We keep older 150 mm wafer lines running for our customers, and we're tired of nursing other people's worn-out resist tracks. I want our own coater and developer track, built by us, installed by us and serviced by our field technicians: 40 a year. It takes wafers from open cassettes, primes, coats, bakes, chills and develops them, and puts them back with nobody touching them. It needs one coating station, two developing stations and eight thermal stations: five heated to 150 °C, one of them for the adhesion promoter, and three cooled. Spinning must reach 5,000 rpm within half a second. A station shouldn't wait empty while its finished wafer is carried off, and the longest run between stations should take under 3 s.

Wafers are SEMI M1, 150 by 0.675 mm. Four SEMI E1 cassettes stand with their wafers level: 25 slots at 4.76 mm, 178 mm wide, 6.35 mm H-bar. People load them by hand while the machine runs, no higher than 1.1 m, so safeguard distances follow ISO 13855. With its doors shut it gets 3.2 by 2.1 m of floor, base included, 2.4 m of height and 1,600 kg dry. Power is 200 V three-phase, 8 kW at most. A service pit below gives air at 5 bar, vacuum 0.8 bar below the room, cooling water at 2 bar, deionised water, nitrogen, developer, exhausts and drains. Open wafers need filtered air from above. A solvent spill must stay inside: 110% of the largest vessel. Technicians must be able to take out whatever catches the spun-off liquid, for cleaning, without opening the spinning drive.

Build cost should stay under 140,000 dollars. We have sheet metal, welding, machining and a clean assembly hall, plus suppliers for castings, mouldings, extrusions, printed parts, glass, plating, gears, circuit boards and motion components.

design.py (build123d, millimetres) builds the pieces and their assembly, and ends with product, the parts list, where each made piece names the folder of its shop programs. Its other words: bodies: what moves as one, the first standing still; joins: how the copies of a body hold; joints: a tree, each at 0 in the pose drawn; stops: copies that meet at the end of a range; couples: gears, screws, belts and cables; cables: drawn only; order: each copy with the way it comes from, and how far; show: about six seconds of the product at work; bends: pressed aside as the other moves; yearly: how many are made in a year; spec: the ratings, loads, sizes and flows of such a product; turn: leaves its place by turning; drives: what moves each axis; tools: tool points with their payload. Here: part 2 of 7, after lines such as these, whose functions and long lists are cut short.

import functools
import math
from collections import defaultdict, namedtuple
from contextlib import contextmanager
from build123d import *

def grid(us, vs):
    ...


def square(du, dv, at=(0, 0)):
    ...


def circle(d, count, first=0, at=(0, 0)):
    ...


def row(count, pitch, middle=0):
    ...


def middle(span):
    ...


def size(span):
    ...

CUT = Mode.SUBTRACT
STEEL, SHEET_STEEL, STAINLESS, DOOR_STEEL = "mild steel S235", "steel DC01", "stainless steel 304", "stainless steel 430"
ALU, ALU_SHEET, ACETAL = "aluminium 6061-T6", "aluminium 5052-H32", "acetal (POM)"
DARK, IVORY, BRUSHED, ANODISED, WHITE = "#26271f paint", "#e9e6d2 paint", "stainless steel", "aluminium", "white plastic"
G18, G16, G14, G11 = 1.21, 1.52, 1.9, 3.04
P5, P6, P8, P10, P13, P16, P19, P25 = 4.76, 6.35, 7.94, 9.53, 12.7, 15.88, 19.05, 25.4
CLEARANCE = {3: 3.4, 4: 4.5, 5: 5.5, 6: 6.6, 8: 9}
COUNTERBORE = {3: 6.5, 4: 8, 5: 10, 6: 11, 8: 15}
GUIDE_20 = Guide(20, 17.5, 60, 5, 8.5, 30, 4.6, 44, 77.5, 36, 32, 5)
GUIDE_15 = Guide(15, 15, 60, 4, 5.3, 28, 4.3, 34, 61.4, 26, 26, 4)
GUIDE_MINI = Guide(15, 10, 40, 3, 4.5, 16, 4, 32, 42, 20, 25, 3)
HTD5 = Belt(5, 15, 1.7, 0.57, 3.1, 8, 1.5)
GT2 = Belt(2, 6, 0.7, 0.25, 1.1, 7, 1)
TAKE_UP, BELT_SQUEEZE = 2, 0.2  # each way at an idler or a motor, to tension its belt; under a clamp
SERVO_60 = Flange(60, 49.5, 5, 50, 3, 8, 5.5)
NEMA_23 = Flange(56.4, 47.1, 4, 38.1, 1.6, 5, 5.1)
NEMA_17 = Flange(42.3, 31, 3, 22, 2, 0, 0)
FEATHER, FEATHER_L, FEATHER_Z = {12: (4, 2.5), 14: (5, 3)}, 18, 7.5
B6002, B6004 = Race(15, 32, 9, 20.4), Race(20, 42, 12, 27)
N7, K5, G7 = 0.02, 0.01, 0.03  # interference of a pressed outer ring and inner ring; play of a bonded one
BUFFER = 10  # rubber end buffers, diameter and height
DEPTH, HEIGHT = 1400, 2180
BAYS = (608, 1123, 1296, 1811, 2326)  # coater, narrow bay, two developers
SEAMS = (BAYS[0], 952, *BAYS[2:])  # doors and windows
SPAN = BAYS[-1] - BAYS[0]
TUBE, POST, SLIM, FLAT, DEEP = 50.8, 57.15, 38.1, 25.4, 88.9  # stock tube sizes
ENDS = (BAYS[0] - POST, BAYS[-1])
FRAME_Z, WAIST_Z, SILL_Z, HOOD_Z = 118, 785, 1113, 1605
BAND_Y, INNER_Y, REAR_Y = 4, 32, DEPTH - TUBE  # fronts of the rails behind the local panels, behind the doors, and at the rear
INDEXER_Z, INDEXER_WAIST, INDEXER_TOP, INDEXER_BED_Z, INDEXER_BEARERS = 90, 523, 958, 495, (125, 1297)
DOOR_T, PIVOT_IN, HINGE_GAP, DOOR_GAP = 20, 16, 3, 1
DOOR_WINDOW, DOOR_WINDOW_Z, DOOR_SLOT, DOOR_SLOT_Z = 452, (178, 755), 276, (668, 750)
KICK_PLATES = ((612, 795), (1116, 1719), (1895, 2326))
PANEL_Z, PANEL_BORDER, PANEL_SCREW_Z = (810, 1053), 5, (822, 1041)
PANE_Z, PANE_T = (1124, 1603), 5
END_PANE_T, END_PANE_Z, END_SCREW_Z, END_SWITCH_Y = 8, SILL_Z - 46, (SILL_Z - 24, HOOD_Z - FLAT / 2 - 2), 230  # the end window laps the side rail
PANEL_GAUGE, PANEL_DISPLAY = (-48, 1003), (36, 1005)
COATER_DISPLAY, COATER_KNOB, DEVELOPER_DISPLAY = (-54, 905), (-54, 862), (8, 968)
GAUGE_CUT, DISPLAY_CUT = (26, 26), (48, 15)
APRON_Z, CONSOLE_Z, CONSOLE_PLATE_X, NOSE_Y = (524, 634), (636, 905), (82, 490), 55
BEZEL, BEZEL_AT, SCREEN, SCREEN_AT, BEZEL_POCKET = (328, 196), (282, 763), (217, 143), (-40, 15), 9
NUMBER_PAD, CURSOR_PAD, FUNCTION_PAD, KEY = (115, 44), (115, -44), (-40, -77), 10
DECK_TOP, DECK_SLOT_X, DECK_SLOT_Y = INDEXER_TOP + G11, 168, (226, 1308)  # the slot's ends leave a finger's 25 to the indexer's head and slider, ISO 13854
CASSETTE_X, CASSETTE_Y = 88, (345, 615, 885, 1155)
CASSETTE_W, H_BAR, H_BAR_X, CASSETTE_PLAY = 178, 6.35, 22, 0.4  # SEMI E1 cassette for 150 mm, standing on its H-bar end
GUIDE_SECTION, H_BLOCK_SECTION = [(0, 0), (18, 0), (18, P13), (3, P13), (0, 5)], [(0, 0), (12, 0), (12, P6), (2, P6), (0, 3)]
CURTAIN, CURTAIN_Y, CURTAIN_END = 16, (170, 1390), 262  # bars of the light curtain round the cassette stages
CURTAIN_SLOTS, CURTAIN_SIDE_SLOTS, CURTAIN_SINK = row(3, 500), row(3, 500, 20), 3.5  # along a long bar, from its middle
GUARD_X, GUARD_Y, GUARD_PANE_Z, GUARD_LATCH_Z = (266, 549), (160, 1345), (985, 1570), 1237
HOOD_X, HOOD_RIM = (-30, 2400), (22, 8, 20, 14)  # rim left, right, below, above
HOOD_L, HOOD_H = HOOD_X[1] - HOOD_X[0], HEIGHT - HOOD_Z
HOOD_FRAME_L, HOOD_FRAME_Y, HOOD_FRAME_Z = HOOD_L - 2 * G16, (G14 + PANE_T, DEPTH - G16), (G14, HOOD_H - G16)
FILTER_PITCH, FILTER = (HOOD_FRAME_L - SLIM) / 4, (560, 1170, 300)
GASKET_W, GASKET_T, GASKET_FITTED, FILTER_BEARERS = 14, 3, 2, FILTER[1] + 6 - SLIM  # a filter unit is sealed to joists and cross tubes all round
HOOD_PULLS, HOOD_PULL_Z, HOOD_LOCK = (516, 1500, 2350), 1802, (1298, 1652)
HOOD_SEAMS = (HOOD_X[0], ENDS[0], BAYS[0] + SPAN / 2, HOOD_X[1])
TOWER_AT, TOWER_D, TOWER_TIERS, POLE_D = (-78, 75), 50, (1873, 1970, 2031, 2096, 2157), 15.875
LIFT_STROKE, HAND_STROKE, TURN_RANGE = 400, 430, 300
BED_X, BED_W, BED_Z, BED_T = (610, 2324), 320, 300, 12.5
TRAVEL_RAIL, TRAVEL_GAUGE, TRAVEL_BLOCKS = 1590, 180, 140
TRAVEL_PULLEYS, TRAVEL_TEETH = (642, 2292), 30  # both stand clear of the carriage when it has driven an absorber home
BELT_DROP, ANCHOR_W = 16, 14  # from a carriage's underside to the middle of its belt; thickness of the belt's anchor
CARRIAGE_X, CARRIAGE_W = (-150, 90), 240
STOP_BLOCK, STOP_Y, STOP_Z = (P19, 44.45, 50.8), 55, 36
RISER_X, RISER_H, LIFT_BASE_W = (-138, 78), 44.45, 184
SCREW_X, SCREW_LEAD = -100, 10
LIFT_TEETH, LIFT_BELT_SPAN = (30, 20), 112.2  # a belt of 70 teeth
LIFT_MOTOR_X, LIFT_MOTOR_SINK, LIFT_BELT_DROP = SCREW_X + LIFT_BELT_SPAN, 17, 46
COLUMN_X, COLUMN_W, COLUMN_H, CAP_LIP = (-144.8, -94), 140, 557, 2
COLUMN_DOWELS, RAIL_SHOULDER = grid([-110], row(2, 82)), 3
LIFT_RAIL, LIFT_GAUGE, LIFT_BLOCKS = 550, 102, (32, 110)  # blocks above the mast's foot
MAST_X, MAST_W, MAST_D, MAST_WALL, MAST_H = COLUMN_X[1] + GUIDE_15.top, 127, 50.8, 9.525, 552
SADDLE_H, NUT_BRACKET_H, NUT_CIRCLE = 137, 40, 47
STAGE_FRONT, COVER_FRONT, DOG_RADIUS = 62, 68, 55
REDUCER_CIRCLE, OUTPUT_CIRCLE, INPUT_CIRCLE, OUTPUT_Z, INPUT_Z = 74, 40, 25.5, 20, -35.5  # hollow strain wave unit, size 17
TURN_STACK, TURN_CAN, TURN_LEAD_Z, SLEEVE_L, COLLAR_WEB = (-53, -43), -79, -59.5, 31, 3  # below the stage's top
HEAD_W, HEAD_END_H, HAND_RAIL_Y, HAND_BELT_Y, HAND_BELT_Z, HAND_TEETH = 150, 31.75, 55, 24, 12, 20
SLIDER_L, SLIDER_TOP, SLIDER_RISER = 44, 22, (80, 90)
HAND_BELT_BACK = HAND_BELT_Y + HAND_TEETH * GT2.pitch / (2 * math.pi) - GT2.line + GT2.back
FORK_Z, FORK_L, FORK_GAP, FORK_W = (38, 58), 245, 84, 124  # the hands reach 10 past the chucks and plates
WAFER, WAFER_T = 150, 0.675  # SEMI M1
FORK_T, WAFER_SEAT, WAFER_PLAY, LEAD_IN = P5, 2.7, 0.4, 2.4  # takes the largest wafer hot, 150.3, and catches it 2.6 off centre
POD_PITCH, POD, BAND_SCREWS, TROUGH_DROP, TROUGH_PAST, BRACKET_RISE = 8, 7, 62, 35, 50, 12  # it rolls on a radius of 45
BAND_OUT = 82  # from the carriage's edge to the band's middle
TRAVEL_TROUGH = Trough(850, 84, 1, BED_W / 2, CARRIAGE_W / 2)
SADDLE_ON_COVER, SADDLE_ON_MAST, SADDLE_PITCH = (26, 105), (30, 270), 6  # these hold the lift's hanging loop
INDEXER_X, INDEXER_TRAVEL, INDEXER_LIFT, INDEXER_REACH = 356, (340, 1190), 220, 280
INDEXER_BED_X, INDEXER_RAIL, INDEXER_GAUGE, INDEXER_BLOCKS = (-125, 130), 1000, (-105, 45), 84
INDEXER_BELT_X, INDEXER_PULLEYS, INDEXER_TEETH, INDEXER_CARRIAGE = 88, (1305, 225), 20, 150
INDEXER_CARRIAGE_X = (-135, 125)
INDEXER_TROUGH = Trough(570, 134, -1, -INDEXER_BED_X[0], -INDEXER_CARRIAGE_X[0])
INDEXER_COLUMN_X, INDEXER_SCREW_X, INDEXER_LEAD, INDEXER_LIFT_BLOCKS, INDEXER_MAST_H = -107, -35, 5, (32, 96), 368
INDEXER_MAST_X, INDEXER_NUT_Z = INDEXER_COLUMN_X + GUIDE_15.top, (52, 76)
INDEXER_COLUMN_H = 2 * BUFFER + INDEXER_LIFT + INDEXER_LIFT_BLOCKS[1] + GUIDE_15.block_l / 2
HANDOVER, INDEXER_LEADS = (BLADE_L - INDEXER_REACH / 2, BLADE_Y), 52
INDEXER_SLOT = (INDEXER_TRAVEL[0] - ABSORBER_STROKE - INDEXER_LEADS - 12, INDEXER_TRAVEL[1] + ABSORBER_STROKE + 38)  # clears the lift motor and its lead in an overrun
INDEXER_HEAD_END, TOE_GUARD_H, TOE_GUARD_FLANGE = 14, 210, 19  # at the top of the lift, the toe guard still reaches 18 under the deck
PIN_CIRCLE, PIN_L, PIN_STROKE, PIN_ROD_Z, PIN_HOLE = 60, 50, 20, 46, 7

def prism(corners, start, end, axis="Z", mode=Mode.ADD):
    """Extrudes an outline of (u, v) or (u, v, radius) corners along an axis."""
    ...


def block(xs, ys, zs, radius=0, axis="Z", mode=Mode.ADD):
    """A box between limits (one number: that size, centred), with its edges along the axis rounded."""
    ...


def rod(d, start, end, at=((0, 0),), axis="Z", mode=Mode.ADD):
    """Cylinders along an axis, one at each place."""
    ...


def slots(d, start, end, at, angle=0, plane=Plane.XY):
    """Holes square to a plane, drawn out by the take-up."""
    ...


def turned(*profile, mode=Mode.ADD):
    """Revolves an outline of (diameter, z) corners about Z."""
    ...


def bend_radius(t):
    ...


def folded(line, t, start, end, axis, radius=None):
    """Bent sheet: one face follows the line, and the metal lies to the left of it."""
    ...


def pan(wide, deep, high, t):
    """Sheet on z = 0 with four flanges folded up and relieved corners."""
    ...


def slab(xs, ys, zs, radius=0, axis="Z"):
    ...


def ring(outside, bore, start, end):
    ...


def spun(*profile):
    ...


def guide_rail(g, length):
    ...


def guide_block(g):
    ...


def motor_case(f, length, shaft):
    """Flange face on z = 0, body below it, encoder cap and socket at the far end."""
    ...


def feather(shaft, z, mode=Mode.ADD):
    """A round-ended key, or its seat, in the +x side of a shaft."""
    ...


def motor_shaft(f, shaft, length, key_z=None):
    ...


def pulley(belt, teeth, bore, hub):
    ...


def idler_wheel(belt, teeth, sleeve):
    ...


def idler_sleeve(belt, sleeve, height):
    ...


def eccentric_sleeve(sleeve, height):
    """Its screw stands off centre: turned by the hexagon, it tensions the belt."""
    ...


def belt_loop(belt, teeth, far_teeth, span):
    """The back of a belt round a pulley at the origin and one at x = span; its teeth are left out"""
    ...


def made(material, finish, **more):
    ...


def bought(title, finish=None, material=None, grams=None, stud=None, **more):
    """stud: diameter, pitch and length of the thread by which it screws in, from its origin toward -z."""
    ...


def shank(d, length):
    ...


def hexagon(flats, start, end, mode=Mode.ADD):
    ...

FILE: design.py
@made("acrylic", "clear")
def make_door_window():
    return slab(DOOR_WINDOW + 24, size(DOOR_WINDOW_Z) + 20, (0, 3), 4)


@bought("toughened glass 3 mm, 300 x 102", "clear", "glass", 230)
def make_slot_window():
    return slab(DOOR_SLOT + 24, size(DOOR_SLOT_Z) + 20, (0, 3), 4)


@bought("double-sided elastic foam tape, 8 x 1", "grey rubber", "foam", 12)
def make_glazing_tape():
    with BuildPart() as p:
        block(DOOR_WINDOW + 18, size(DOOR_WINDOW_Z) + 18, (0, 1))
        block(DOOR_WINDOW + 2, size(DOOR_WINDOW_Z) + 2, (0, 1), mode=CUT)
    return p.part


@bought("shoulder screw 6 x 3, M4 x 5, low head", BRUSHED, "stainless steel", 2.5, stud=(4, 0.7, 5))
def make_door_pivot():
    with BuildPart() as p:
        turned(*shank(4, 5), (6, 0), (6, 3), (9, 3), (9, 6), (0, 6))
        hexagon(3, 4, 6, CUT)
    return p.part


@bought("acetal thrust washer 6.2 x 12 x 1", WHITE, ACETAL)
def make_pivot_washer():
    return ring(12, 6.2, 0, DOOR_GAP)


@bought("double magnetic door catch, 40 N", "black plastic", "ABS", 22)
def make_door_catch():
    return slab(44, (0, 14), (-14, 0), 1)


@bought("inductive safety door switch, two channels, senses steel at 6 mm, 24 V", "#f0c020 plastic", "PBT", 12)
def make_door_switch():
    return slab(28, (0, 14), (-14, 0), 1)


@bought("self-adhesive steel target for a door switch", BRUSHED, "stainless steel 430", 6)
def make_window_tag():
    return slab(22, (0, 3), (-14, -2), 1, "Y")


@bought("safety light curtain, 14 mm finger resolution, 10 ms, 24 V, one bar of the pair, 1236 long", "black paint", "aluminium", 560)
def make_side_light_curtain():
    half = CURTAIN / 2
    with BuildPart() as p:  # slotted both ways, to be lined up with its mate
        block(CURTAIN, size(CURTAIN_Y) + CURTAIN, (0, CURTAIN), 1, "Y")
        for d, depth in ((CLEARANCE[3], CURTAIN), (COUNTERBORE[3], CURTAIN_SINK)):
            slots(d, 0, depth, grid([0], CURTAIN_SLOTS), 90)
            slots(d, -half, depth - half, grid(CURTAIN_SIDE_SLOTS, [half]), plane=Plane.YZ)
    return p.part


@bought("safety light curtain, 14 mm finger resolution, 10 ms, 24 V, one bar of the pair, 262 long", "black paint", "aluminium", 130)
def make_end_light_curtain():
    return slab((0, CURTAIN_END), CURTAIN, (0, CURTAIN), 1, "X")


def knob(d, high, stud):
    return spun(*shank(3, stud), (0.6 * d, 0), (0.6 * d, high / 2), (d, 0.6 * high), (d, high - 1), (d - 2, high), (0, high))


@bought("stainless knob 12, stud M3", "chrome", "stainless steel", 6, stud=(3, 0.5, 8))
def make_door_knob():
    return knob(12, 10, 8)


@bought("plastic knob 20, stud M3", "black plastic", "PA6", 3, stud=(3, 0.5, 3))
def make_panel_knob():
    return knob(20, 8, 3)


def kick_plate(span):
    with BuildPart() as p:
        folded([(40, 0), (0, 0), (0, -35)], G16, 0, size(span), "X")
    return p.part


@made(STAINLESS, BRUSHED)
def make_left_kick_plate():
    return kick_plate(KICK_PLATES[0])


@made(STAINLESS, BRUSHED)
def make_middle_kick_plate():
    return kick_plate(KICK_PLATES[1])


@made(STAINLESS, BRUSHED)
def make_right_kick_plate():
    return kick_plate(KICK_PLATES[2])


@made(STAINLESS, BRUSHED)
def make_end_cover():
    return slab((0, G16), (8, DEPTH), (0, END_PANE_Z - 1 - FRAME_Z), 3, "X")


@made(STAINLESS, BRUSHED)
def make_indexer_side_cover():
    return slab((0, G16), (INNER_Y + 1, DEPTH), (0, INDEXER_TOP - INDEXER_Z), 3, "X")


@made(STAINLESS, BRUSHED)
def make_indexer_rear_cover():
    with BuildPart() as p:
        block((0, ENDS[0] - 1), (0, G14), (0, INDEXER_TOP - INDEXER_Z), 3, "Y")
    return p.part


@made(STAINLESS, BRUSHED)
def make_lower_rear_cover():
    with BuildPart() as p:  # with vents for the racks
        block(SPAN / 2 - 2, (0, G16), (0, WAIST_Z + TUBE / 2 - 1 - FRAME_Z), 3, "Y")
        with Locations(*[(x, 0, z) for x, z in grid(row(4, 180), (100, 120, 140, 560, 580, 600))]):
            block(140, (0, G16), 6, 2, "Y", CUT)
    return p.part


@made(STAINLESS, BRUSHED)
def make_upper_rear_cover():
    return slab(SPAN / 2 - 2, (0, G16), (0, HOOD_Z - 2 - WAIST_Z - TUBE / 2), 3, "Y")


# ---- Local panels, sills and glazing; panels face +z, with y up from the band's middle ----
HALF_BAY = (BAYS[1] - BAYS[0]) / 2 - 2


def surround(wide, count):
    with BuildPart() as p:
        block(wide * count, size(PANEL_Z), (0, G16), 2)
        with GridLocations(wide, 0, count, 1):
            block(wide - 30, size(PANEL_Z) - 42, (0, G16), 5, mode=CUT)
    return p.part


def local_panel(wide, *windows):
    with BuildPart() as p:
        block(wide - 2 * PANEL_BORDER + 2, size(PANEL_Z) - 2 * PANEL_BORDER, (0, G11), 2)
        for (x, z), cut in windows:
            with Locations((x, z - middle(PANEL_Z))):
                block(*cut, (0, G11), mode=CUT)
    return p.part


@made(STAINLESS, BRUSHED)
def make_panel_surround():
    return surround(HALF_BAY, 2)


@made(STAINLESS, BRUSHED)
def make_narrow_surround():
    return surround(BAYS[2] - BAYS[1] - 4, 1)


@made(ALU_SHEET, DARK)
def make_spinner_panel():
    return local_panel(HALF_BAY, (PANEL_GAUGE, GAUGE_CUT), (PANEL_DISPLAY, DISPLAY_CUT))


@made(ALU_SHEET, DARK)
def make_coater_spinner_panel():
    return local_panel(HALF_BAY, (PANEL_GAUGE, GAUGE_CUT), (PANEL_DISPLAY, DISPLAY_CUT))


@made(ALU_SHEET, DARK)
def make_coater_panel():
    return local_panel(HALF_BAY, (COATER_DISPLAY, DISPLAY_CUT))


@made(ALU_SHEET, DARK)
def make_developer_panel():
    return local_panel(HALF_BAY, (DEVELOPER_DISPLAY, DISPLAY_CUT))


@made(ALU_SHEET, DARK)
def make_rinse_panel():
    return local_panel(HALF_BAY)


@made(ALU_SHEET, DARK)
def make_narrow_panel():
    return local_panel(BAYS[2] - BAYS[1] - 4)


def snap_in_meter(wide, high):
    with BuildPart() as p:
        block(wide + 5, high + 5, (0, 3), 1)
        block(wide - 4, high - 4, (2.5, 3), mode=CUT)  # its window
        block(wide - 6, high - 0.3, (-22, 0))
        for side in (-1, 1):  # spring arms with barbs
            edge = wide / 2 - 0.15
            prism([(side * x, z) for x, z in ((edge - 3, -22), (edge, -22), (edge, -9), (edge + 0.7, -G11 - 0.05), (edge, -G11 - 0.05), (edge, -0.6), (edge - 1, -0.6), (edge - 1, -20), (edge - 3, -20))], -4, 4, "Y")
    return p.part


@bought("snap-in digital vacuum switch 31 x 31, 24 V", "#b8bcae plastic", "ABS", 16)
def make_vacuum_switch():
    return snap_in_meter(*GAUGE_CUT)


@bought("snap-in panel meter 53 x 20, 24 V", "#d5d9c0 plastic", "ABS", 18)
def make_panel_meter():
    return snap_in_meter(*DISPLAY_CUT)


@bought("lit miniature push button, M8 x 0.75, 24 V", "#cfd2bd plastic", "PC", 3, stud=(8, 0.75, 14))
def make_panel_button():
    return spun(*shank(8, 14), (12, 0), (12, 2), (8, 2), (8, 4.5), (0, 4.5))


@bought("flat push button 22, M12 x 0.75, 24 V", "black plastic", "PA6", 7, stud=(12, 0.75, 18))
def make_deck_button():
    return spun(*shank(12, 18), (24, 0), (22, 5), (17, 5), (16, 8), (0, 8))


def sill(wide):
    with BuildPart() as p:
        folded([(BAND_Y, -26), (BAND_Y, 0), (DEEP - 1, 0)], G14, 1 - wide / 2, wide / 2 - 1, "X")
    return p.part


@made(STAINLESS, BRUSHED)
def make_sill():
    return sill(BAYS[1] - BAYS[0])


@made(STAINLESS, BRUSHED)
def make_narrow_sill():
    return sill(BAYS[2] - BAYS[1])


@made("acrylic", "clear")
def make_coater_window():
    return slab(SEAMS[1] - SEAMS[0] - 3, (-PANE_T, 0), (0, size(PANE_Z)), 3, "Y")


@made("acrylic", "clear")
def make_developer_window():
    return slab(SEAMS[3] - SEAMS[2] - 3, (-PANE_T, 0), (0, size(PANE_Z)), 3, "Y")


@made("acrylic", "clear")
def make_end_window():
    return slab((0, END_PANE_T), (DEEP, DEPTH), (0, PANE_Z[1] - END_PANE_Z), 3, "X")  # guards the robot lane: screwed all round, it gives 7 under 300 N


@made(STAINLESS, BRUSHED)
def make_corner_trim():
    return slab(22, (-G16, 0), (0, HOOD_Z - FLAT - PANE_Z[0]), 1, "Y")


# ---- Indexer front, deck and guard ----
CONSOLE_W = ENDS[0] - P6
NUMBER_KEYS, CURSOR_KEYS, FUNCTION_KEYS = grid(row(4, 14), row(6, 14)), circle(34, 4) + [(-27, -30), (27, -30)], grid(row(8, 26), [0])
NUMBER_BOARD, CURSOR_BOARD, FUNCTION_BOARD = (62, 88), (72, (-40, 28)), (210, 18)
STOP_BUTTON = "emergency stop button, 22 mm, mushroom 40, twist release, 2 NC"
ISOLATOR = "rotary main switch, three poles, 40 A, panel mount, with a handle for padlocks"


@made(STAINLESS, BRUSHED)
def make_apron():
    with BuildPart() as p:
        pan(CONSOLE_W, size(APRON_Z), INNER_Y - 1, G16)
    return p.part


@made(STAINLESS, BRUSHED)
def make_console():
    with BuildPart() as p:
        pan(CONSOLE_W, size(CONSOLE_Z), INNER_Y - 1, G14)
        block(BEZEL[0] + 14, BEZEL[1] + 24, (0, G14), 8, mode=CUT)
    return p.part


@made(STAINLESS, BRUSHED)
def make_console_plate():
    with BuildPart() as p:  # about the bezel's middle
        block(tuple(x - BEZEL_AT[0] for x in CONSOLE_PLATE_X), tuple(z - BEZEL_AT[1] for z in CONSOLE_Z), (-G14, 0), 3)
        rod(12, -G14, 0, [SCREEN_AT, NUMBER_PAD, CURSOR_PAD, FUNCTION_PAD], mode=CUT)  # leads
    return p.part


@made("ABS", "#ecead8 plastic")
def make_operator_bezel():
    with BuildPart() as p:
        block(*BEZEL, (0, P13), 5)
        with Locations(SCREEN_AT):
            block(*SCREEN, (0, P13), 3.5, mode=CUT)
            block(SCREEN[0] + 6.6, SCREEN[1] + 6.6, (0, BEZEL_POCKET), 3.5, mode=CUT)
        for at, board, keys, wide in ((NUMBER_PAD, NUMBER_BOARD, NUMBER_KEYS, KEY), (CURSOR_PAD, CURSOR_BOARD, CURSOR_KEYS, KEY), (FUNCTION_PAD, FUNCTION_BOARD, FUNCTION_KEYS, 2 * KEY)):
            with Locations(at):
                block(*board, (0, BEZEL_POCKET), 3.5, mode=CUT)
                with Locations(*keys):
                    block(wide + 0.6, KEY + 0.6, (0, P13), 2.6, mode=CUT)
    return p.part


def keypad(board, keys, wide):
    with BuildPart() as p:
        block(*[(s[0] + 0.2, s[1] - 0.2) if isinstance(s, tuple) else s - 0.4 for s in board], (0, BEZEL_POCKET - 0.2), 3.5)
        with Locations(*keys):
            block(wide, KEY, (1, P13 + 1.5), 2.6)
    return p.part


@bought("matrix keypad 4 x 6, self-adhesive", "#45473c plastic", "ABS", 50)
def make_number_keypad():
    return keypad(NUMBER_BOARD, NUMBER_KEYS, KEY)


@bought("cursor keypad, 6 keys, self-adhesive", "#45473c plastic", "ABS", 40)
def make_cursor_keypad():
    return keypad(CURSOR_BOARD, CURSOR_KEYS, KEY)


@bought("function keypad 1 x 8, self-adhesive", "#b8bcae plastic", "ABS", 35)
def make_function_keypad():
    return keypad(FUNCTION_BOARD, FUNCTION_KEYS, 2 * KEY)


@bought("flat display 10.4 inch, 24 V 8 W", "#2c2e26 plastic", "glass", 420)
def make_display():
    return slab(SCREEN[0] + 6, SCREEN[1] + 6, (0, BEZEL_POCKET - 0.2), 3.5)


@made(STAINLESS, BRUSHED)
def make_deck_nose():
    with BuildPart() as p:
        folded([(G11, CONSOLE_Z[1] + 2 - INDEXER_TOP), (G11, 0), (NOSE_Y, 0)], G11, P6 + 0.5, ENDS[0] - 0.5, "X", 14)
    return p.part


@made(STAINLESS, BRUSHED)
def make_cassette_deck():
    with BuildPart() as p:
        block((0, ENDS[0] - 1), (NOSE_Y + 0.5, DEPTH), (0, G11), 2)
        block((DECK_SLOT_X, ENDS[0] + 20), DECK_SLOT_Y, (0, G11), 4, mode=CUT)
        rod(8, 0, G11, [at for a, b in zip(CASSETTE_Y, CASSETTE_Y[1:]) for at in grid(row(5, 20, 110), row(3, 20, (a + b) / 2))], mode=CUT)
    return p.part


@bought(STOP_BUTTON, "#d8281c plastic", "PA6", 50, threads=[{"male": True, "d": 22, "pitch": 1.5, "from": [0, 0, 0], "to": [0, 0, -14]}])
def make_emergency_stop():
    return spun((0, -47), (20, -47), (20, -14), (22, -14), (22, 0), (29.5, 0), (29.5, 10), (20, 10), (20, 16), (40, 16), (40, 24), (30, 29), (0, 30))


@bought(STOP_BUTTON, "black plastic", "PA6", 2, threads=[{"male": False, "d": 22, "pitch": 1.5, "from": [0, 0, 0], "to": [0, 0, -6]}])
def make_emergency_stop_nut():
    return ring(29, 22, -6, 0)


@made(ACETAL, "#f0e070 plastic")
def make_stop_guard_ring():
    return spun((22.3, 0), (76, 0), (84, 22), (78, 22), (71, 3), (22.3, 3))


@made(ALU, ANODISED)
def make_cassette_stage():
    with BuildPart() as p:
        block(144, CASSETTE_W + 38, (0, P10), 8)
    return p.part


def bevelled_strip(section, length):
    with BuildPart() as p:
        prism(section, -length / 2, length / 2, "X")
    return p.part


@made(ACETAL, WHITE)
def make_cassette_guide():
    return bevelled_strip(GUIDE_SECTION, 110)


@made(ACETAL, WHITE)
def make_cassette_locator():
    return bevelled_strip(H_BLOCK_SECTION, 80)  # a pair stands between the cassette's sides, and takes its H-bar


@bought(ISOLATOR, "grey plastic", "PA6", 330)
def make_main_switch():
    with BuildPart() as p:
        block(70, 90, (-95, 0), 3)
        rod(6.2, -15, 0, mode=CUT)
    return p.part


@bought(ISOLATOR, "#d8281c plastic", "PA6", 60)
def make_main_switch_handle():
    with BuildPart() as p:  # drawn on, as one with its front plate
        block(66, 66, (0, 4), 4)
        rod(50, 4, 14)
        block(14, 56, (14, 34), 3)
        rod(8, -7, 7, grid(row(3, 16), [24]), "X", CUT)  # for padlocks
        rod(6, -15, 0)
    return p.part


@made(SHEET_STEEL, DARK)
def make_guard_frame():
    high = HOOD_Z - DECK_TOP
    with BuildPart() as p:
        folded([(32, high), (0, high), (0, 0), (32, 0)], G11, -size(GUARD_X) / 2, size(GUARD_X) / 2, "X")
        block(size(GUARD_X) - 62, (0, G11), (50, high - 100), 4, "Y", CUT)
    return p.part


@made("acrylic", "smoked clear")
def make_guard_window():
    return slab(size(GUARD_X), (-PANE_T, 0), tuple(z - DECK_TOP for z in GUARD_PANE_Z), 3, "Y")


@made(STAINLESS, BRUSHED)
def make_guard_pull_plate():
    return slab(36, (-G11, 0), 90, 3, "Y")


# ---- Hood; x from its middle, z from its underside ----
TOWER = "signal tower 50, three tiers, LED 24 V"


@made(SHEET_STEEL, DARK)
def make_hood_floor():
    with BuildPart() as p:
        block(HOOD_FRAME_L, size(HOOD_FRAME_Y), (0, G14), 3)
        with GridLocations(FILTER_PITCH, 0, 4, 1):
            block(FILTER[0] - 30, FILTER[1] - 190, (0, G14), 10, mode=CUT)
    return p.part


@made(SHEET_STEEL, IVORY)
def make_hood_roof():
    with BuildPart() as p:  # an intake grille over each fan
        block(HOOD_L, size(HOOD_FRAME_Y), (0, G16), 3)
        with Locations(*grid(row(4, FILTER_PITCH), row(9, 50))):
            block(400, 30, (0, G16), 8, mode=CUT)
    return p.part


@made(SHEET_STEEL, IVORY)
def make_hood_left_side():
    return slab((0, G16), size(HOOD_FRAME_Y), (0, HOOD_H - G16), 2, "X")


@made(SHEET_STEEL, IVORY)
def make_hood_right_side():
    return slab((0, G16), size(HOOD_FRAME_Y), (0, HOOD_H - G16), 2, "X")


@made(SHEET_STEEL, IVORY)
def make_hood_back():
    return slab(HOOD_L, (0, G16), (0, HOOD_H), 2, "Y")


def fascia(k):
    left, right, *pulls = (x - middle(HOOD_X) for x in (*HOOD_SEAMS[k:k + 2], *HOOD_PULLS))
    with BuildPart() as p:
        block((left + 1, right - 1), (0, PANE_T), (1, HOOD_H - 1), 2, "Y")
        for pull in (x for x in pulls if left < x < right):
            with Locations((pull, 0, HOOD_PULL_Z - HOOD_Z)):
                block(12, (0, PANE_T), 80, 5, "Y", CUT)  # finger pull
    return p.part


@made("acrylic", "#12130c plastic")
def make_left_hood_fascia():
    return fascia(0)


@made("acrylic", "#12130c plastic")
def make_hood_fascia():
    return fascia(1)


@made("acrylic", "#12130c plastic")
def make_right_hood_fascia():
    return fascia(2)


@made(SHEET_STEEL, IVORY)
def make_hood_rim():
    left, right, below, above = HOOD_RIM
    with BuildPart() as p:
        block(HOOD_L, (0, G14), (0, HOOD_H), 2, "Y")
        block((left - HOOD_L / 2, HOOD_L / 2 - right), (0, G14), (below, HOOD_H - above), 2, "Y", CUT)
    return p.part


@bought("fan filter unit 560 x 1170, ULPA, 200 V 120 W", ANODISED, "aluminium", 24000)
def make_fan_filter_unit():
    wide, long, high = FILTER
    with BuildPart() as p:
        block(FILTER_PITCH - 3, long, (0, 3))
        block(wide, long, (3, high - 60))
        rod(380, high - 60, high)
        rod(340, high - 130, high, mode=CUT)  # fan inlet
        rod(110, high - 130, high - 20)
        block(wide - 6, long - 6, (70, high - 133), mode=CUT)  # plenum over the filter
    return p.part


@bought("self-adhesive closed-cell EPDM foam gasket tape, 14 x 3", "black rubber", "foam", 22)
def make_filter_gasket():
    with BuildPart() as p:
        block(FILTER_PITCH - 3, FILTER[1], (0, GASKET_T))
        block(FILTER_PITCH - 3 - 2 * GASKET_W, FILTER[1] - 2 * GASKET_W, (0, GASKET_T), mode=CUT)
    return p.part


@made(ALU, ANODISED)
def make_tower_bracket():
    with BuildPart() as p:
        block((-14, HOOD_X[0] - TOWER_AT[0]), 44, (0, P19), 4)
        rod(16, 0, P19, mode=CUT)
    return p.part


@made(STAINLESS, BRUSHED)
def make_tower_pole():
    return ring(POLE_D, POLE_D - 6, 0, TOWER_TIERS[0] + 30 - HOOD_Z)


@bought("ribbed push-in cable bush for a bore of 10", "black rubber", "rubber EPDM", 1)
def make_pole_bush():
    return spun((6, -3), (POLE_D, -3), (POLE_D, 0), (10.3, 0), (10.3, 7), (9, 8), (6, 8))


def tower_tier(k):
    return spun((0, TOWER_TIERS[k]), (TOWER_D, TOWER_TIERS[k]), (TOWER_D, TOWER_TIERS[k + 1] - 2), (TOWER_D - 4, TOWER_TIERS[k + 1]), (0, TOWER_TIERS[k + 1]))


@bought(TOWER, "#ecead8 plastic", "ABS", 110)
def make_tower_base():
    with BuildPart() as p:
        add(tower_tier(0))
        rod(16.1, TOWER_TIERS[0], TOWER_TIERS[0] + 30, mode=CUT)
    return p.part


@bought(TOWER, "#149a3c plastic", "PC", 60)
def make_green_lamp():
    return tower_tier(1)


@bought(TOWER, "#f0c020 plastic", "PC", 60)
def make_amber_lamp():
    return tower_tier(2)


@bought(TOWER, "#c0281e plastic", "PC", 60)
def make_red_lamp():
    return tower_tier(3)


# ---- Transfer robot: travel ----
TRAVEL_GUIDE = "profile rail and carriage 20, standard, 1590 long, 17.8 kN"
TRAVEL_MOTOR = "AC servo gear motor 200 V 400 W with encoder and planetary gearbox 5 to 1, 60 flange, 6 N m"
TRAVEL_IDLER = "idler pulley HTD 5M, 30 teeth, 15 mm belt, on two ball bearings and an eccentric sleeve"


@made(STEEL, DARK)
def make_travel_bed():
    with BuildPart() as p:
        block((0, size(BED_X)), BED_W, (0, BED_T), 8)
        rod(SERVO_60.pilot + 0.5, 0, BED_T, [(TRAVEL_PULLEYS[1] - BED_X[0], 0)], mode=CUT)
        with Locations(*grid(row(5, 290, size(BED_X) / 2), [0])):  # wear dust is drawn down through these
            block(220, 56, (0, BED_T), 20, mode=CUT)
    return p.part


@bought(TRAVEL_GUIDE, "ground steel", "bearing steel", 3510)
def make_travel_rail():
    return guide_rail(GUIDE_20, TRAVEL_RAIL)


@bought(TRAVEL_GUIDE, "ground steel", "bearing steel", 300)
def make_travel_block():
    return guide_block(GUIDE_20)


@bought(TRAVEL_MOTOR, "black paint", "aluminium", 2000)
def make_travel_motor():
    return motor_case(SERVO_60, 165, 14)


@bought(TRAVEL_MOTOR, "ground steel", "steel", 150)
def make_travel_motor_shaft():
    return motor_shaft(SERVO_60, 14, 45, BED_T + GUIDE_20.top - BELT_DROP + FEATHER_Z)


@bought("timing pulley HTD 5M, 30 teeth, 15 mm belt, bore 14 with keyway", ANODISED, "aluminium 6061", 95)
def make_travel_pulley():
    return pulley(HTD5, TRAVEL_TEETH, 14, 33)


@bought(TRAVEL_IDLER, ANODISED, "aluminium 6061", 90)
def make_travel_idler():
    return idler_wheel(HTD5, TRAVEL_TEETH, 17)


@bought(TRAVEL_IDLER, "steel", "steel", 35)
def make_travel_idler_sleeve():
    return eccentric_sleeve(17, GUIDE_20.top - BELT_DROP)


@bought("timing belt HTD 5M, 15 wide, 3450 long, steel cords", "black rubber", "rubber", 190, flexible=True)
def make_travel_belt():
    return belt_loop(HTD5, TRAVEL_TEETH, TRAVEL_TEETH, size(TRAVEL_PULLEYS))


@made(ALU, ANODISED)
def make_belt_anchor():
    return slab(40, (0, ANCHOR_W), (-25, 0), 1)


@made(ALU, ANODISED)
def make_belt_clamp():
    with BuildPart() as p:
        block(40, (-8, 0), (-25, 0))
        block(40, (BELT_SQUEEZE - HTD5.back, 0), (-25, -7), mode=CUT)  # the belt is squeezed in this step
        with GridLocations(HTD5.pitch, 0, 8, 1):  # and its teeth lie in these grooves
            block(HTD5.groove, (-3.7, 0), (-30, -7), 1.4, "Y", CUT)
    return p.part


@made(ALU, ANODISED)
def make_stop_block():
    return slab(STOP_BLOCK[0], STOP_BLOCK[1], (0, STOP_BLOCK[2]))


@made(ALU, ANODISED)
def make_carriage_plate():
    with BuildPart() as p:
        block(CARRIAGE_X, CARRIAGE_W, (-P16, 0), 10)
    return p.part


def trough(t):
    with BuildPart() as p:  # from the bed's upper edge
        folded([(0, 0), (0, -TROUGH_DROP), (t.wide, -TROUGH_DROP), (t.wide, 20 - TROUGH_DROP)], G16, TROUGH_PAST - t.long, TROUGH_PAST, "X")
    return p.part


@made(STAINLESS, BRUSHED)
def make_cable_bracket():
    with BuildPart() as p:  # from the carriage's upper edge
        folded([(BAND_OUT + 40, BRACKET_RISE), (0, BRACKET_RISE), (0, -P16)], G11, -20, 20, "X")
    return p.part


@made(STAINLESS, BRUSHED)
def make_travel_trough():
    return trough(TRAVEL_TROUGH)


@made(STAINLESS, BRUSHED)
def make_indexer_trough():
    return trough(INDEXER_TROUGH)


@made(ALU, ANODISED)
def make_cable_clamp():
    with BuildPart() as p:
        block(20, BAND_SCREWS + 10, (0, P10), 2)
        block(22, 6 * POD_PITCH, (0, POD), mode=CUT)
    return p.part


@bought("cable saddle for three leads of 5", "black plastic", "PA6", 5)
def make_cable_saddle():
    with BuildPart() as p:
        block(36, 12, (0, 10), 2)
        block(3 * SADDLE_PITCH, 12, (0, 5), mode=CUT)
    return p.part


# ---- Transfer robot: lift ----
SIZE_15_GUIDE = "profile rail and carriage 15, standard, cut to length, 11.4 kN"
LIFT_SCREW = "ball screw and nut 20 x 10, thread 557 long, 11 kN"
LIFT_MOTOR = "AC servo motor 200 V 400 W 1.27 N m with encoder and spring brake 1.3 N m, 60 flange"


@made(ALU, ANODISED)
def make_lift_riser():
    return slab(P19, LIFT_BASE_W, (0, RISER_H))


@made(ALU, ANODISED)
def make_lift_base():
    with BuildPart() as p:
        block(CARRIAGE_X, LIFT_BASE_W, (-P25, 0), 5)
        rod(B6002.outside, -2 * B6002.wide, 0, [(SCREW_X, 0)], mode=CUT)
        rod(28, -P25, 0, [(SCREW_X, 0)], mode=CUT)
        rod(42, -P25, -2 * B6002.wide - 3, [(SCREW_X, 0)], mode=CUT)  # room for the lock nut's socket
        with Locations((LIFT_MOTOR_X, 0)):
            block(68, 68, (-LIFT_MOTOR_SINK, 0), 8, mode=CUT)
        slots(SERVO_60.pilot + 0.2, -P25, 0, [(LIFT_MOTOR_X, 0)])
        slots(CLEARANCE[SERVO_60.thread], -P25, 0, square(SERVO_60.holes, SERVO_60.holes, (LIFT_MOTOR_X, 0)))
    return p.part


@made(ALU, ANODISED)
def make_bearing_retainer():
    return ring(54, 28, 0, P5)


@made(ALU, ANODISED)
def make_lift_column():
    with BuildPart() as p:
        block((-size(COLUMN_X), 0), COLUMN_W, (0, COLUMN_H))
        block((-38, 0), 66, (0, COLUMN_H), mode=CUT)  # the ball nut runs in this channel
        block((0, RAIL_SHOULDER), (-COLUMN_W / 2, -(LIFT_GAUGE + GUIDE_15.wide) / 2), (0, COLUMN_H))  # datum edge of the master rail
    return p.part


@made(ALU, ANODISED)
def make_column_cap():
    with BuildPart() as p:
        block((COLUMN_X[0] - SCREW_X, MAST_X - 2 - SCREW_X), COLUMN_W, (0, P13), 4)
        rod(B6002.outside, CAP_LIP, P13, mode=CUT)
        rod(28, 0, CAP_LIP, mode=CUT)
    return p.part


@bought(SIZE_15_GUIDE, "ground steel", "bearing steel", 800)
def make_lift_rail():
    return guide_rail(GUIDE_15, LIFT_RAIL)


@bought(SIZE_15_GUIDE, "ground steel", "bearing steel", 180)
def make_guide_block():
    return guide_block(GUIDE_15)


@bought(LIFT_SCREW, "bright steel", "bearing steel", 1380, threads=[{"male": True, "d": 15, "pitch": 1, "from": [0, 0, -28], "to": [0, 0, -16]}])
def make_lift_ball_screw():
    with BuildPart() as p:
        turned((0, -57), (12, -57), (12, -28), (15, -28), (15, 0), (20, 0), (20, COLUMN_H + CAP_LIP), (15 + K5, COLUMN_H + CAP_LIP), (15 + K5, COLUMN_H + 12), (0, COLUMN_H + 12))
        feather(12, FEATHER_Z - LIFT_BELT_DROP, CUT)
    return p.part


@bought(LIFT_SCREW, "grey steel", "bearing steel", 338)
def make_lift_ball_nut():
    with BuildPart() as p:
        rod(58, -10, 0)
        block(44, 60, (-10, 0), mode=Mode.INTERSECT)
        rod(35.96, 0, 39)
        Hole(10.03)
    return p.part


@bought("bearing lock nut M15 x 1, self-locking", "blackened steel", "steel", 18, threads=[{"male": False, "d": 15, "pitch": 1, "from": [0, 0, 0], "to": [0, 0, -8]}])
def make_bearing_lock_nut():
    with BuildPart() as p:
        turned((15, 0), (20, 0), (20, -1), (25, -1), (25, -8), (15, -8))
        with PolarLocations(12.5, 4):
            block(4, 4, (-8, -1), mode=CUT)
    return p.part


@bought(LIFT_MOTOR, "black paint", "aluminium", 1500)
def make_lift_motor():
    return motor_case(SERVO_60, 140, 14)

@bought(LIFT_MOTOR, "ground steel", "steel", 150)
def make_lift_motor_shaft():
    return motor_shaft(SERVO_60, 14, 35, LIFT_BELT_DROP - LIFT_MOTOR_SINK - FEATHER_Z)


@bought("timing pulley HTD 5M, 20 teeth, 15 mm belt, bore 14 with keyway", ANODISED, "aluminium 6061", 40)
def make_motor_pulley():
    return pulley(HTD5, LIFT_TEETH[1], 14, 28)


@bought("timing pulley HTD 5M, 30 teeth, 15 mm belt, bore 12 with keyway", ANODISED, "aluminium 6061", 98)
def make_lift_screw_pulley():
    return pulley(HTD5, LIFT_TEETH[0], 12, 33)


@bought("timing belt HTD 5M, 15 wide, endless, 350 long", "black rubber", "rubber", 20, flexible=True)
def make_lift_belt():
    return belt_loop(HTD5, *LIFT_TEETH, LIFT_BELT_SPAN)


@made(ALU, ANODISED)
def make_nut_bracket():
    with BuildPart() as p:
        block((-27, MAST_X - SCREW_X), 60, (0, NUT_BRACKET_H), 3)
        rod(36, 0, NUT_BRACKET_H, mode=CUT)
    return p.part


@made(ALU, ANODISED)
def make_lift_saddle():
    return slab((0, P10), COLUMN_W - 2, (0, SADDLE_H), 3, "X")


@made(ALU, ANODISED)
def make_mast():
    with BuildPart() as p:  # stock channel
        block((0, MAST_D), MAST_W, (0, MAST_H))
        block((MAST_WALL, MAST_D), MAST_W - 2 * MAST_WALL, (0, MAST_H), mode=CUT)
    return p.part


@made(STAINLESS, BRUSHED)
def make_lift_cover():
    with BuildPart() as p:
        folded([(COLUMN_X[0] + 2, COLUMN_W / 2), (COVER_FRONT, COLUMN_W / 2), (COVER_FRONT, 0.5)], G18, 30 - COLUMN_H / 2, COLUMN_H / 2 - 30, "Z")
    return p.part


# ---- Transfer robot: turn; z = 0 is the top of the stage ----
TURN_REDUCER = "strain wave reducer, hollow unit 17, 50 to 1, 16 N m, bore 19, crossed roller output bearing"
TURN_MOTOR = "frameless torque motor 60 x 10, bore 33, 0.5 N m, 100 W, Hall sensors"
TURN_ENCODER = "hollow-shaft absolute encoder kit, bore 33, 19 bit, multi-turn"


@made(ALU, ANODISED)
def make_turn_stage():
    with BuildPart() as p:
        block((MAST_X + P10, STAGE_FRONT), MAST_W, (-P16, 0))
        fillet(p.edges().filter_by(Axis.Z).group_by(Axis.X)[-1], 35)
        rod(64, -P16, 0, mode=CUT)
    return p.part


@bought(TURN_REDUCER, "grey steel", "alloy steel", 680)
def make_turn_reducer():
    return spun((24.9, -28.5), (63.96, -28.5), (63.96, 0), (84, 0), (84, 7), (64, 7), (64, 19), (54.1, 19), (54.1, 2.2), (24.9, 2.2))


@bought(TURN_REDUCER, "bright steel", "bearing steel", 200)
def make_turn_reducer_output():
    return ring(54, 24.9, 2.3, OUTPUT_Z)


@bought(TURN_REDUCER, "bright steel", "alloy steel", 120)
def make_turn_reducer_input():
    return spun((19, INPUT_Z), (31.96, INPUT_Z), (31.96, -28.9), (24, -28.9), (24, OUTPUT_Z + 1), (19, OUTPUT_Z + 1))


@made(ALU, "black anodised aluminium")
def make_turn_motor_housing():
    return spun((84, -P16), (84, TURN_CAN + 1), (82, TURN_CAN), (16, TURN_CAN), (16, TURN_CAN + 9), (57, TURN_CAN + 9), (57, TURN_STACK[0]),
                (60.05, TURN_STACK[0]), (60.05, -31), (62, -30), (64, -30), (64, -P16 - 0.5), (65, -P16))


@bought(TURN_MOTOR, "copper", "laminated steel and copper", 150)
def make_turn_stator():
    with BuildPart() as p:
        rod(60, *TURN_STACK)
        rod(55, TURN_STACK[0] - 5, TURN_STACK[1] + 5)  # end windings
        Hole(21.8)
    return p.part


@bought(TURN_MOTOR, "nickel", "steel ring with neodymium magnets", 50)
def make_turn_rotor():
    return ring(42.4, 33, *TURN_STACK)


@made(ALU, ANODISED)
def make_rotor_sleeve():
    end = INPUT_Z - SLEEVE_L
    return spun((19, end), (32, end), (32.95, end + 0.5), (32.95, TURN_STACK[1]), (38, TURN_STACK[1]), (38, INPUT_Z + 3), (33, INPUT_Z + 3),
                (32, INPUT_Z + 2.5), (32, INPUT_Z), (19, INPUT_Z))


@bought(TURN_ENCODER, "green plastic", "FR4", 15)
def make_turn_encoder():
    return ring(56.9, 43, TURN_CAN + 9, TURN_CAN + 18)


@bought(TURN_ENCODER, "steel", "steel", 14)
def make_turn_encoder_ring():
    return ring(42, 33, INPUT_Z - SLEEVE_L + 1, INPUT_Z - SLEEVE_L + 6)


@made(STAINLESS, BRUSHED)
def make_cable_liner():
    """Keeps the head's cables off the fast input shaft."""
    return ring(POLE_D, POLE_D - 2, 0, OUTPUT_Z + 2 - TURN_CAN)


@made(ALU, ANODISED)
def make_labyrinth_collar():
    """Centres the head on the reducer's output; its skirt runs round the reducer's flange as a gap seal."""
    return spun((26, 0), (54.04, 0), (54.04, -0.6), (86, -0.6), (86, -17), (92, -17), (92, COLLAR_WEB - 1), (90, COLLAR_WEB), (29.96, COLLAR_WEB),
                (29.96, COLLAR_WEB + 2.5), (29, COLLAR_WEB + 3), (26, COLLAR_WEB + 3))


@bought("hexagon standoff M4 x 18, male, steel", "nickel", "steel", 7, stud=(4, 0.7, 6))
def make_turn_stop_dog():
    with BuildPart() as p:
        rod(4, -6, 0)
        hexagon(8, 0, 18)
    return p.part


# ---- Heads and hands ----
HAND_GUIDE = "profile rail and carriage miniature 15, standard, cut to length, 4.61 kN"
SMALL_STEPPER = "NEMA stepper motor 17, 42 x 40, D shaft 5, 0.42 N m, with multi-turn absolute encoder"
HAND_IDLER = "idler pulley GT2, 20 teeth, 6 mm belt, on two ball bearings"


def head_inside(stroke):
    """From the middle of a head to the inner face of its end bars."""
    return (stroke + SLIDER_L) / 2 + BUFFER


def hand_pulley_x(stroke):
    return stroke / 2 + 20


def head_cover(stroke):
    half, side = head_inside(stroke) + P13, HEAD_W / 2 - G18
    with BuildPart() as p:
        folded([(-side, -8.5), (-side, 0), (side, 0), (side, -8.5)], G18, -half, half, "X")
    return p.part


def slider(height):
    """Sits on the guide block, takes the belt on its tongue, and rises beside the cover to the hand."""
    half, inner = SLIDER_L / 2, HAND_RAIL_Y - GUIDE_MINI.block_w / 2
    with BuildPart() as p:
        side = [(8, HAND_BELT_BACK), (8, inner, 6), (half, inner), (half, SLIDER_RISER[1])]
        prism(side + [(-x, *rest) for x, *rest in side[::-1]], GUIDE_MINI.top, SLIDER_TOP)
        block(16, (HAND_BELT_BACK, HAND_BELT_BACK + 4.5), (8, GUIDE_MINI.top))
        block(SLIDER_L, SLIDER_RISER, (SLIDER_TOP, height))
    return p.part


def wafer_seat(top, depth, play, ledge, lead_in=0):
    """Only the wafer's edge touches; its back stays 0.2 off the floor. The lead-in centres it."""
    rod(WAFER + play, top - depth, top, mode=CUT)
    rod(WAFER - 2 * ledge, top - depth - 0.2, top, mode=CUT)
    if lead_in:
        turned((0, top - lead_in), (WAFER + play, top - lead_in), (WAFER + play + 2 * lead_in, top), (0, top), mode=CUT)


def fork(side):
    """About the wafer's centre; the tang reaches sideways to its slider."""
    root, gap, half = -FORK_L - SLIDER_L / 2, FORK_GAP / 2, FORK_W / 2
    with BuildPart() as p:
        outline = [(72, half, 6), (-60, half, 30), (-125, 22, 40), (root + SLIDER_L, 22, 12), (root + SLIDER_L, SLIDER_RISER[1], 2), (root, SLIDER_RISER[1], 2),
                   (root, -22, 20), (-125, -22, 40), (-60, -half, 30), (72, -half, 6)]
        prism([(x, side * y, r) for x, y, r in outline], 0, FORK_T)
        rod(FORK_GAP, 0, FORK_T, mode=CUT)
        block((0, 80), 2 * gap, (0, FORK_T), mode=CUT)
        wafer_seat(FORK_T, WAFER_SEAT, WAFER_PLAY, 4, LEAD_IN)
    return p.part


@made(ALU, ANODISED)
def make_head_plate():
    with BuildPart() as p:
        block(2 * head_inside(HAND_STROKE) + 30, HEAD_W, (-P10, 0), 10)
        rod(30, -P10, 0, mode=CUT)
        rod(NEMA_17.pilot, -P10, 0, grid([-hand_pulley_x(HAND_STROKE)], (-HAND_BELT_Y, HAND_BELT_Y)), mode=CUT)
        slots(CLEARANCE[3], -P10, 0, grid([hand_pulley_x(HAND_STROKE)], (-HAND_BELT_Y, HAND_BELT_Y)))
        rod(16, -P10, 0, [(-170, 0)], mode=CUT)  # leads of the hand motors
    return p.part


@made(ALU, ANODISED)
def make_head_end_bar():
    return slab((0, P13), HEAD_W - 10, (0, HEAD_END_H))


@made(ALU_SHEET, ANODISED)
def make_head_cover():
    return head_cover(HAND_STROKE)


@bought(HAND_GUIDE, "ground steel", "bearing steel", 509)
def make_hand_rail():
    return guide_rail(GUIDE_MINI, HAND_STROKE + 50)


@bought(HAND_GUIDE, "ground steel", "bearing steel", 59)
def make_hand_block():
    return guide_block(GUIDE_MINI)


@bought(SMALL_STEPPER, "black paint", "laminated steel", 260)
def make_small_stepper():
    return motor_case(NEMA_17, 54, 5)


@bought(SMALL_STEPPER, "ground steel", "steel", 50)
def make_small_stepper_shaft():
    return motor_shaft(NEMA_17, 5, 24)


@bought("toothed pulley GT2, 20 teeth, bore 5, hub 16, for 6 mm belt", ANODISED, "aluminium 6061", 6)
def make_small_pulley():
    return pulley(GT2, HAND_TEETH, 5, 16)


@bought(HAND_IDLER, ANODISED, "aluminium 6061", 4)
def make_hand_idler():
    return idler_wheel(GT2, HAND_TEETH, 6)


@bought(HAND_IDLER, "steel", "steel", 4)
def make_hand_idler_sleeve():
    return idler_sleeve(GT2, 6, HAND_BELT_Z)


@bought("timing belt GT2, 6 wide, 980 long", "black rubber", "rubber", 7, flexible=True)
def make_hand_belt():
    return belt_loop(GT2, HAND_TEETH, HAND_TEETH, 2 * hand_pulley_x(HAND_STROKE))


@made(ALU, ANODISED)
def make_low_slider():
    return slider(FORK_Z[0])


@made(ALU, ANODISED)
def make_high_slider():
    return slider(FORK_Z[1])


@made(ALU, ANODISED)
def make_small_belt_clamp():
    with BuildPart() as p:
        block(16, (-4, 0), (8, SLIDER_TOP))
        block(16, (BELT_SQUEEZE - GT2.back, 0), (8, 15.5), mode=CUT)
        with GridLocations(GT2.pitch, 0, 8, 1):  # the belt's teeth lie in these grooves
            block(GT2.groove, (-1.3, 0), (7, 15.5), 0.45, "Y", CUT)
    return p.part


@made(ALU, "black anodised aluminium")
def make_lower_fork():
    return fork(-1)


@made(ALU, "black anodised aluminium")
def make_upper_fork():
    return fork(1)


@bought("silicon wafer 150 mm", "#565a70 paint", "silicon", 27, prop=True)
def make_wafer():
    return spun((0, 0), (WAFER, 0), (WAFER, WAFER_T), (0, WAFER_T))


# ---- Indexer robot; the travel parts lie along x, which points to the front ----
INDEXER_MOTOR = "closed-loop stepper gear motor, 1.2 N m, with encoder and planetary gearbox 3 to 1, 60 flange, keyed shaft 14, 400 N radial"
INDEXER_IDLER = "idler pulley HTD 5M, 20 teeth, 15 mm belt, on two ball bearings and an eccentric sleeve"
INDEXER_LIFT_MOTOR = "closed-loop stepper motor NEMA 23, 1.2 N m, with encoder, brake 0.8 N m and ball screw 12 x 5 as its shaft"


@made(STEEL, "nickel")
def make_indexer_bed():
    with BuildPart() as p:
        block((-INDEXER_BEARERS[1] - TUBE, -INDEXER_BEARERS[0]), INDEXER_BED_X, (0, BED_T), 8)
        block((-INDEXER_SLOT[1], -INDEXER_SLOT[0]), (INDEXER_SCREW_X - 31, INDEXER_SCREW_X + 31), (0, BED_T), 8, mode=CUT)  # the lift motor runs in here
        rod(SERVO_60.pilot + 0.5, 0, BED_T, [(-INDEXER_PULLEYS[1], INDEXER_BELT_X)], mode=CUT)
    return p.part


@bought(SIZE_15_GUIDE, "ground steel", "bearing steel", 1450)
def make_indexer_rail():
    return guide_rail(GUIDE_15, INDEXER_RAIL)


@bought(INDEXER_MOTOR, "black paint", "laminated steel", 1500)
def make_indexer_motor():
    return motor_case(SERVO_60, 130, 14)


@bought(INDEXER_MOTOR, "ground steel", "steel", 150)
def make_indexer_motor_shaft():
    return motor_shaft(SERVO_60, 14, 43, BED_T + GUIDE_15.top - BELT_DROP + FEATHER_Z)


@bought(INDEXER_IDLER, ANODISED, "aluminium 6061", 36)
def make_indexer_idler():
    return idler_wheel(HTD5, INDEXER_TEETH, 15)


@bought(INDEXER_IDLER, "steel", "steel", 15)
def make_indexer_idler_sleeve():
    return eccentric_sleeve(15, GUIDE_15.top - BELT_DROP)


@bought("timing belt HTD 5M, 15 wide, 2260 long, steel cords", "black rubber", "rubber", 125, flexible=True)
def make_indexer_belt():
    return belt_loop(HTD5, INDEXER_TEETH, INDEXER_TEETH, -size(INDEXER_PULLEYS))


@made(ALU, ANODISED)
def make_indexer_carriage_plate():
    with BuildPart() as p:
        block(INDEXER_CARRIAGE, INDEXER_CARRIAGE_X, (-P16, 0), 8)
        rod(NEMA_23.pilot, -P16, 0, [(0, INDEXER_SCREW_X)], mode=CUT)
        rod(20, -P16, 0, [(INDEXER_LEADS, INDEXER_SCREW_X)], mode=CUT)
    return p.part


@made(ALU, ANODISED)
def make_indexer_column_foot():
    return slab((-P19 - 8, 18), INDEXER_CARRIAGE - 4, (-P6, 0), 3)


@made(ALU, ANODISED)
def make_indexer_column():
    return slab((-P19, 0), 101.6, (0, INDEXER_COLUMN_H - P6))


@made(ALU, ANODISED)
def make_indexer_column_cap():
    return slab((-P19, GUIDE_15.top - 1.5), 70, (0, P8), 3)


@bought(SIZE_15_GUIDE, "ground steel", "bearing steel", 520)
def make_indexer_lift_rail():
    return guide_rail(GUIDE_15, INDEXER_LIFT + 135)


@made(ALU, "black anodised aluminium")
def make_indexer_mast():
    return slab((0, P19), 101.6, (0, INDEXER_MAST_H))


@made(ALU, ANODISED)
def make_indexer_nut_bracket():
    with BuildPart() as p:
        block((INDEXER_MAST_X + P19 - INDEXER_SCREW_X, 20), 60, (0, size(INDEXER_NUT_Z)), 3)
        rod(20, 0, size(INDEXER_NUT_Z), mode=CUT)
    return p.part


@bought(INDEXER_LIFT_MOTOR, "black paint", "laminated steel", 1100)
def make_indexer_lift_motor():
    return motor_case(NEMA_23, 110, 12)


@bought(INDEXER_LIFT_MOTOR, "bright steel", "bearing steel", 380)
def make_indexer_ball_screw():
    with BuildPart() as p:
        rod(12, -29, INDEXER_LIFT + 115)
        rod(NEMA_23.side / 2, -24, -8)
    return p.part


@bought(INDEXER_LIFT_MOTOR, "grey steel", "bearing steel", 80)
def make_indexer_ball_nut():
    return spun((12.06, -6), (37, -6), (37, 0), (19.96, 0), (19.96, 24), (12.06, 24))


@made(ALU, "black anodised aluminium")
def make_indexer_head_plate():
    with BuildPart() as p:
        block(2 * (head_inside(INDEXER_REACH) + INDEXER_HEAD_END), HEAD_W, (-P10, 0), 6)
        rod(PIN_CIRCLE + 14, -P10, 0, [HANDOVER], mode=CUT)
        rod(NEMA_17.pilot, -P10, 0, [(-hand_pulley_x(INDEXER_REACH), -HAND_BELT_Y)], mode=CUT)
        slots(CLEARANCE[3], -P10, 0, [(hand_pulley_x(INDEXER_REACH), -HAND_BELT_Y)])
    return p.part


@made(SHEET_STEEL, DARK)
def make_toe_guard():
    """Hangs flush under the head's front end: a smooth wall passes the deck's edge, and no gap opens there that could shear a finger."""
    half, back, relief = HEAD_W / 2, -TOE_GUARD_FLANGE, bend_radius(G14) + G14 + 1
    with BuildPart() as p:
        folded([(0, -TOE_GUARD_H), (0, 0), (back, 0)], G14, 20 - half, half - 20, "Y")
        folded([(back, -half), (0, -half), (0, half), (back, half)], G14, -TOE_GUARD_H, -relief, "Z")
    return p.part


@made(ALU_SHEET, "black anodised aluminium")
def make_indexer_head_cover():
    with BuildPart() as p:
        add(head_cover(INDEXER_REACH))
        rod(PIN_HOLE, 0, G18, circle(PIN_CIRCLE, 3, 0, HANDOVER), mode=CUT)
    return p.part


@bought(HAND_GUIDE, "ground steel", "bearing steel", 350)
def make_blade_rail():
    return guide_rail(GUIDE_MINI, INDEXER_REACH + 50)


@bought("timing belt GT2, 6 wide, 680 long", "black rubber", "rubber", 5, flexible=True)
def make_blade_belt():
    return belt_loop(GT2, HAND_TEETH, HAND_TEETH, 2 * hand_pulley_x(INDEXER_REACH))
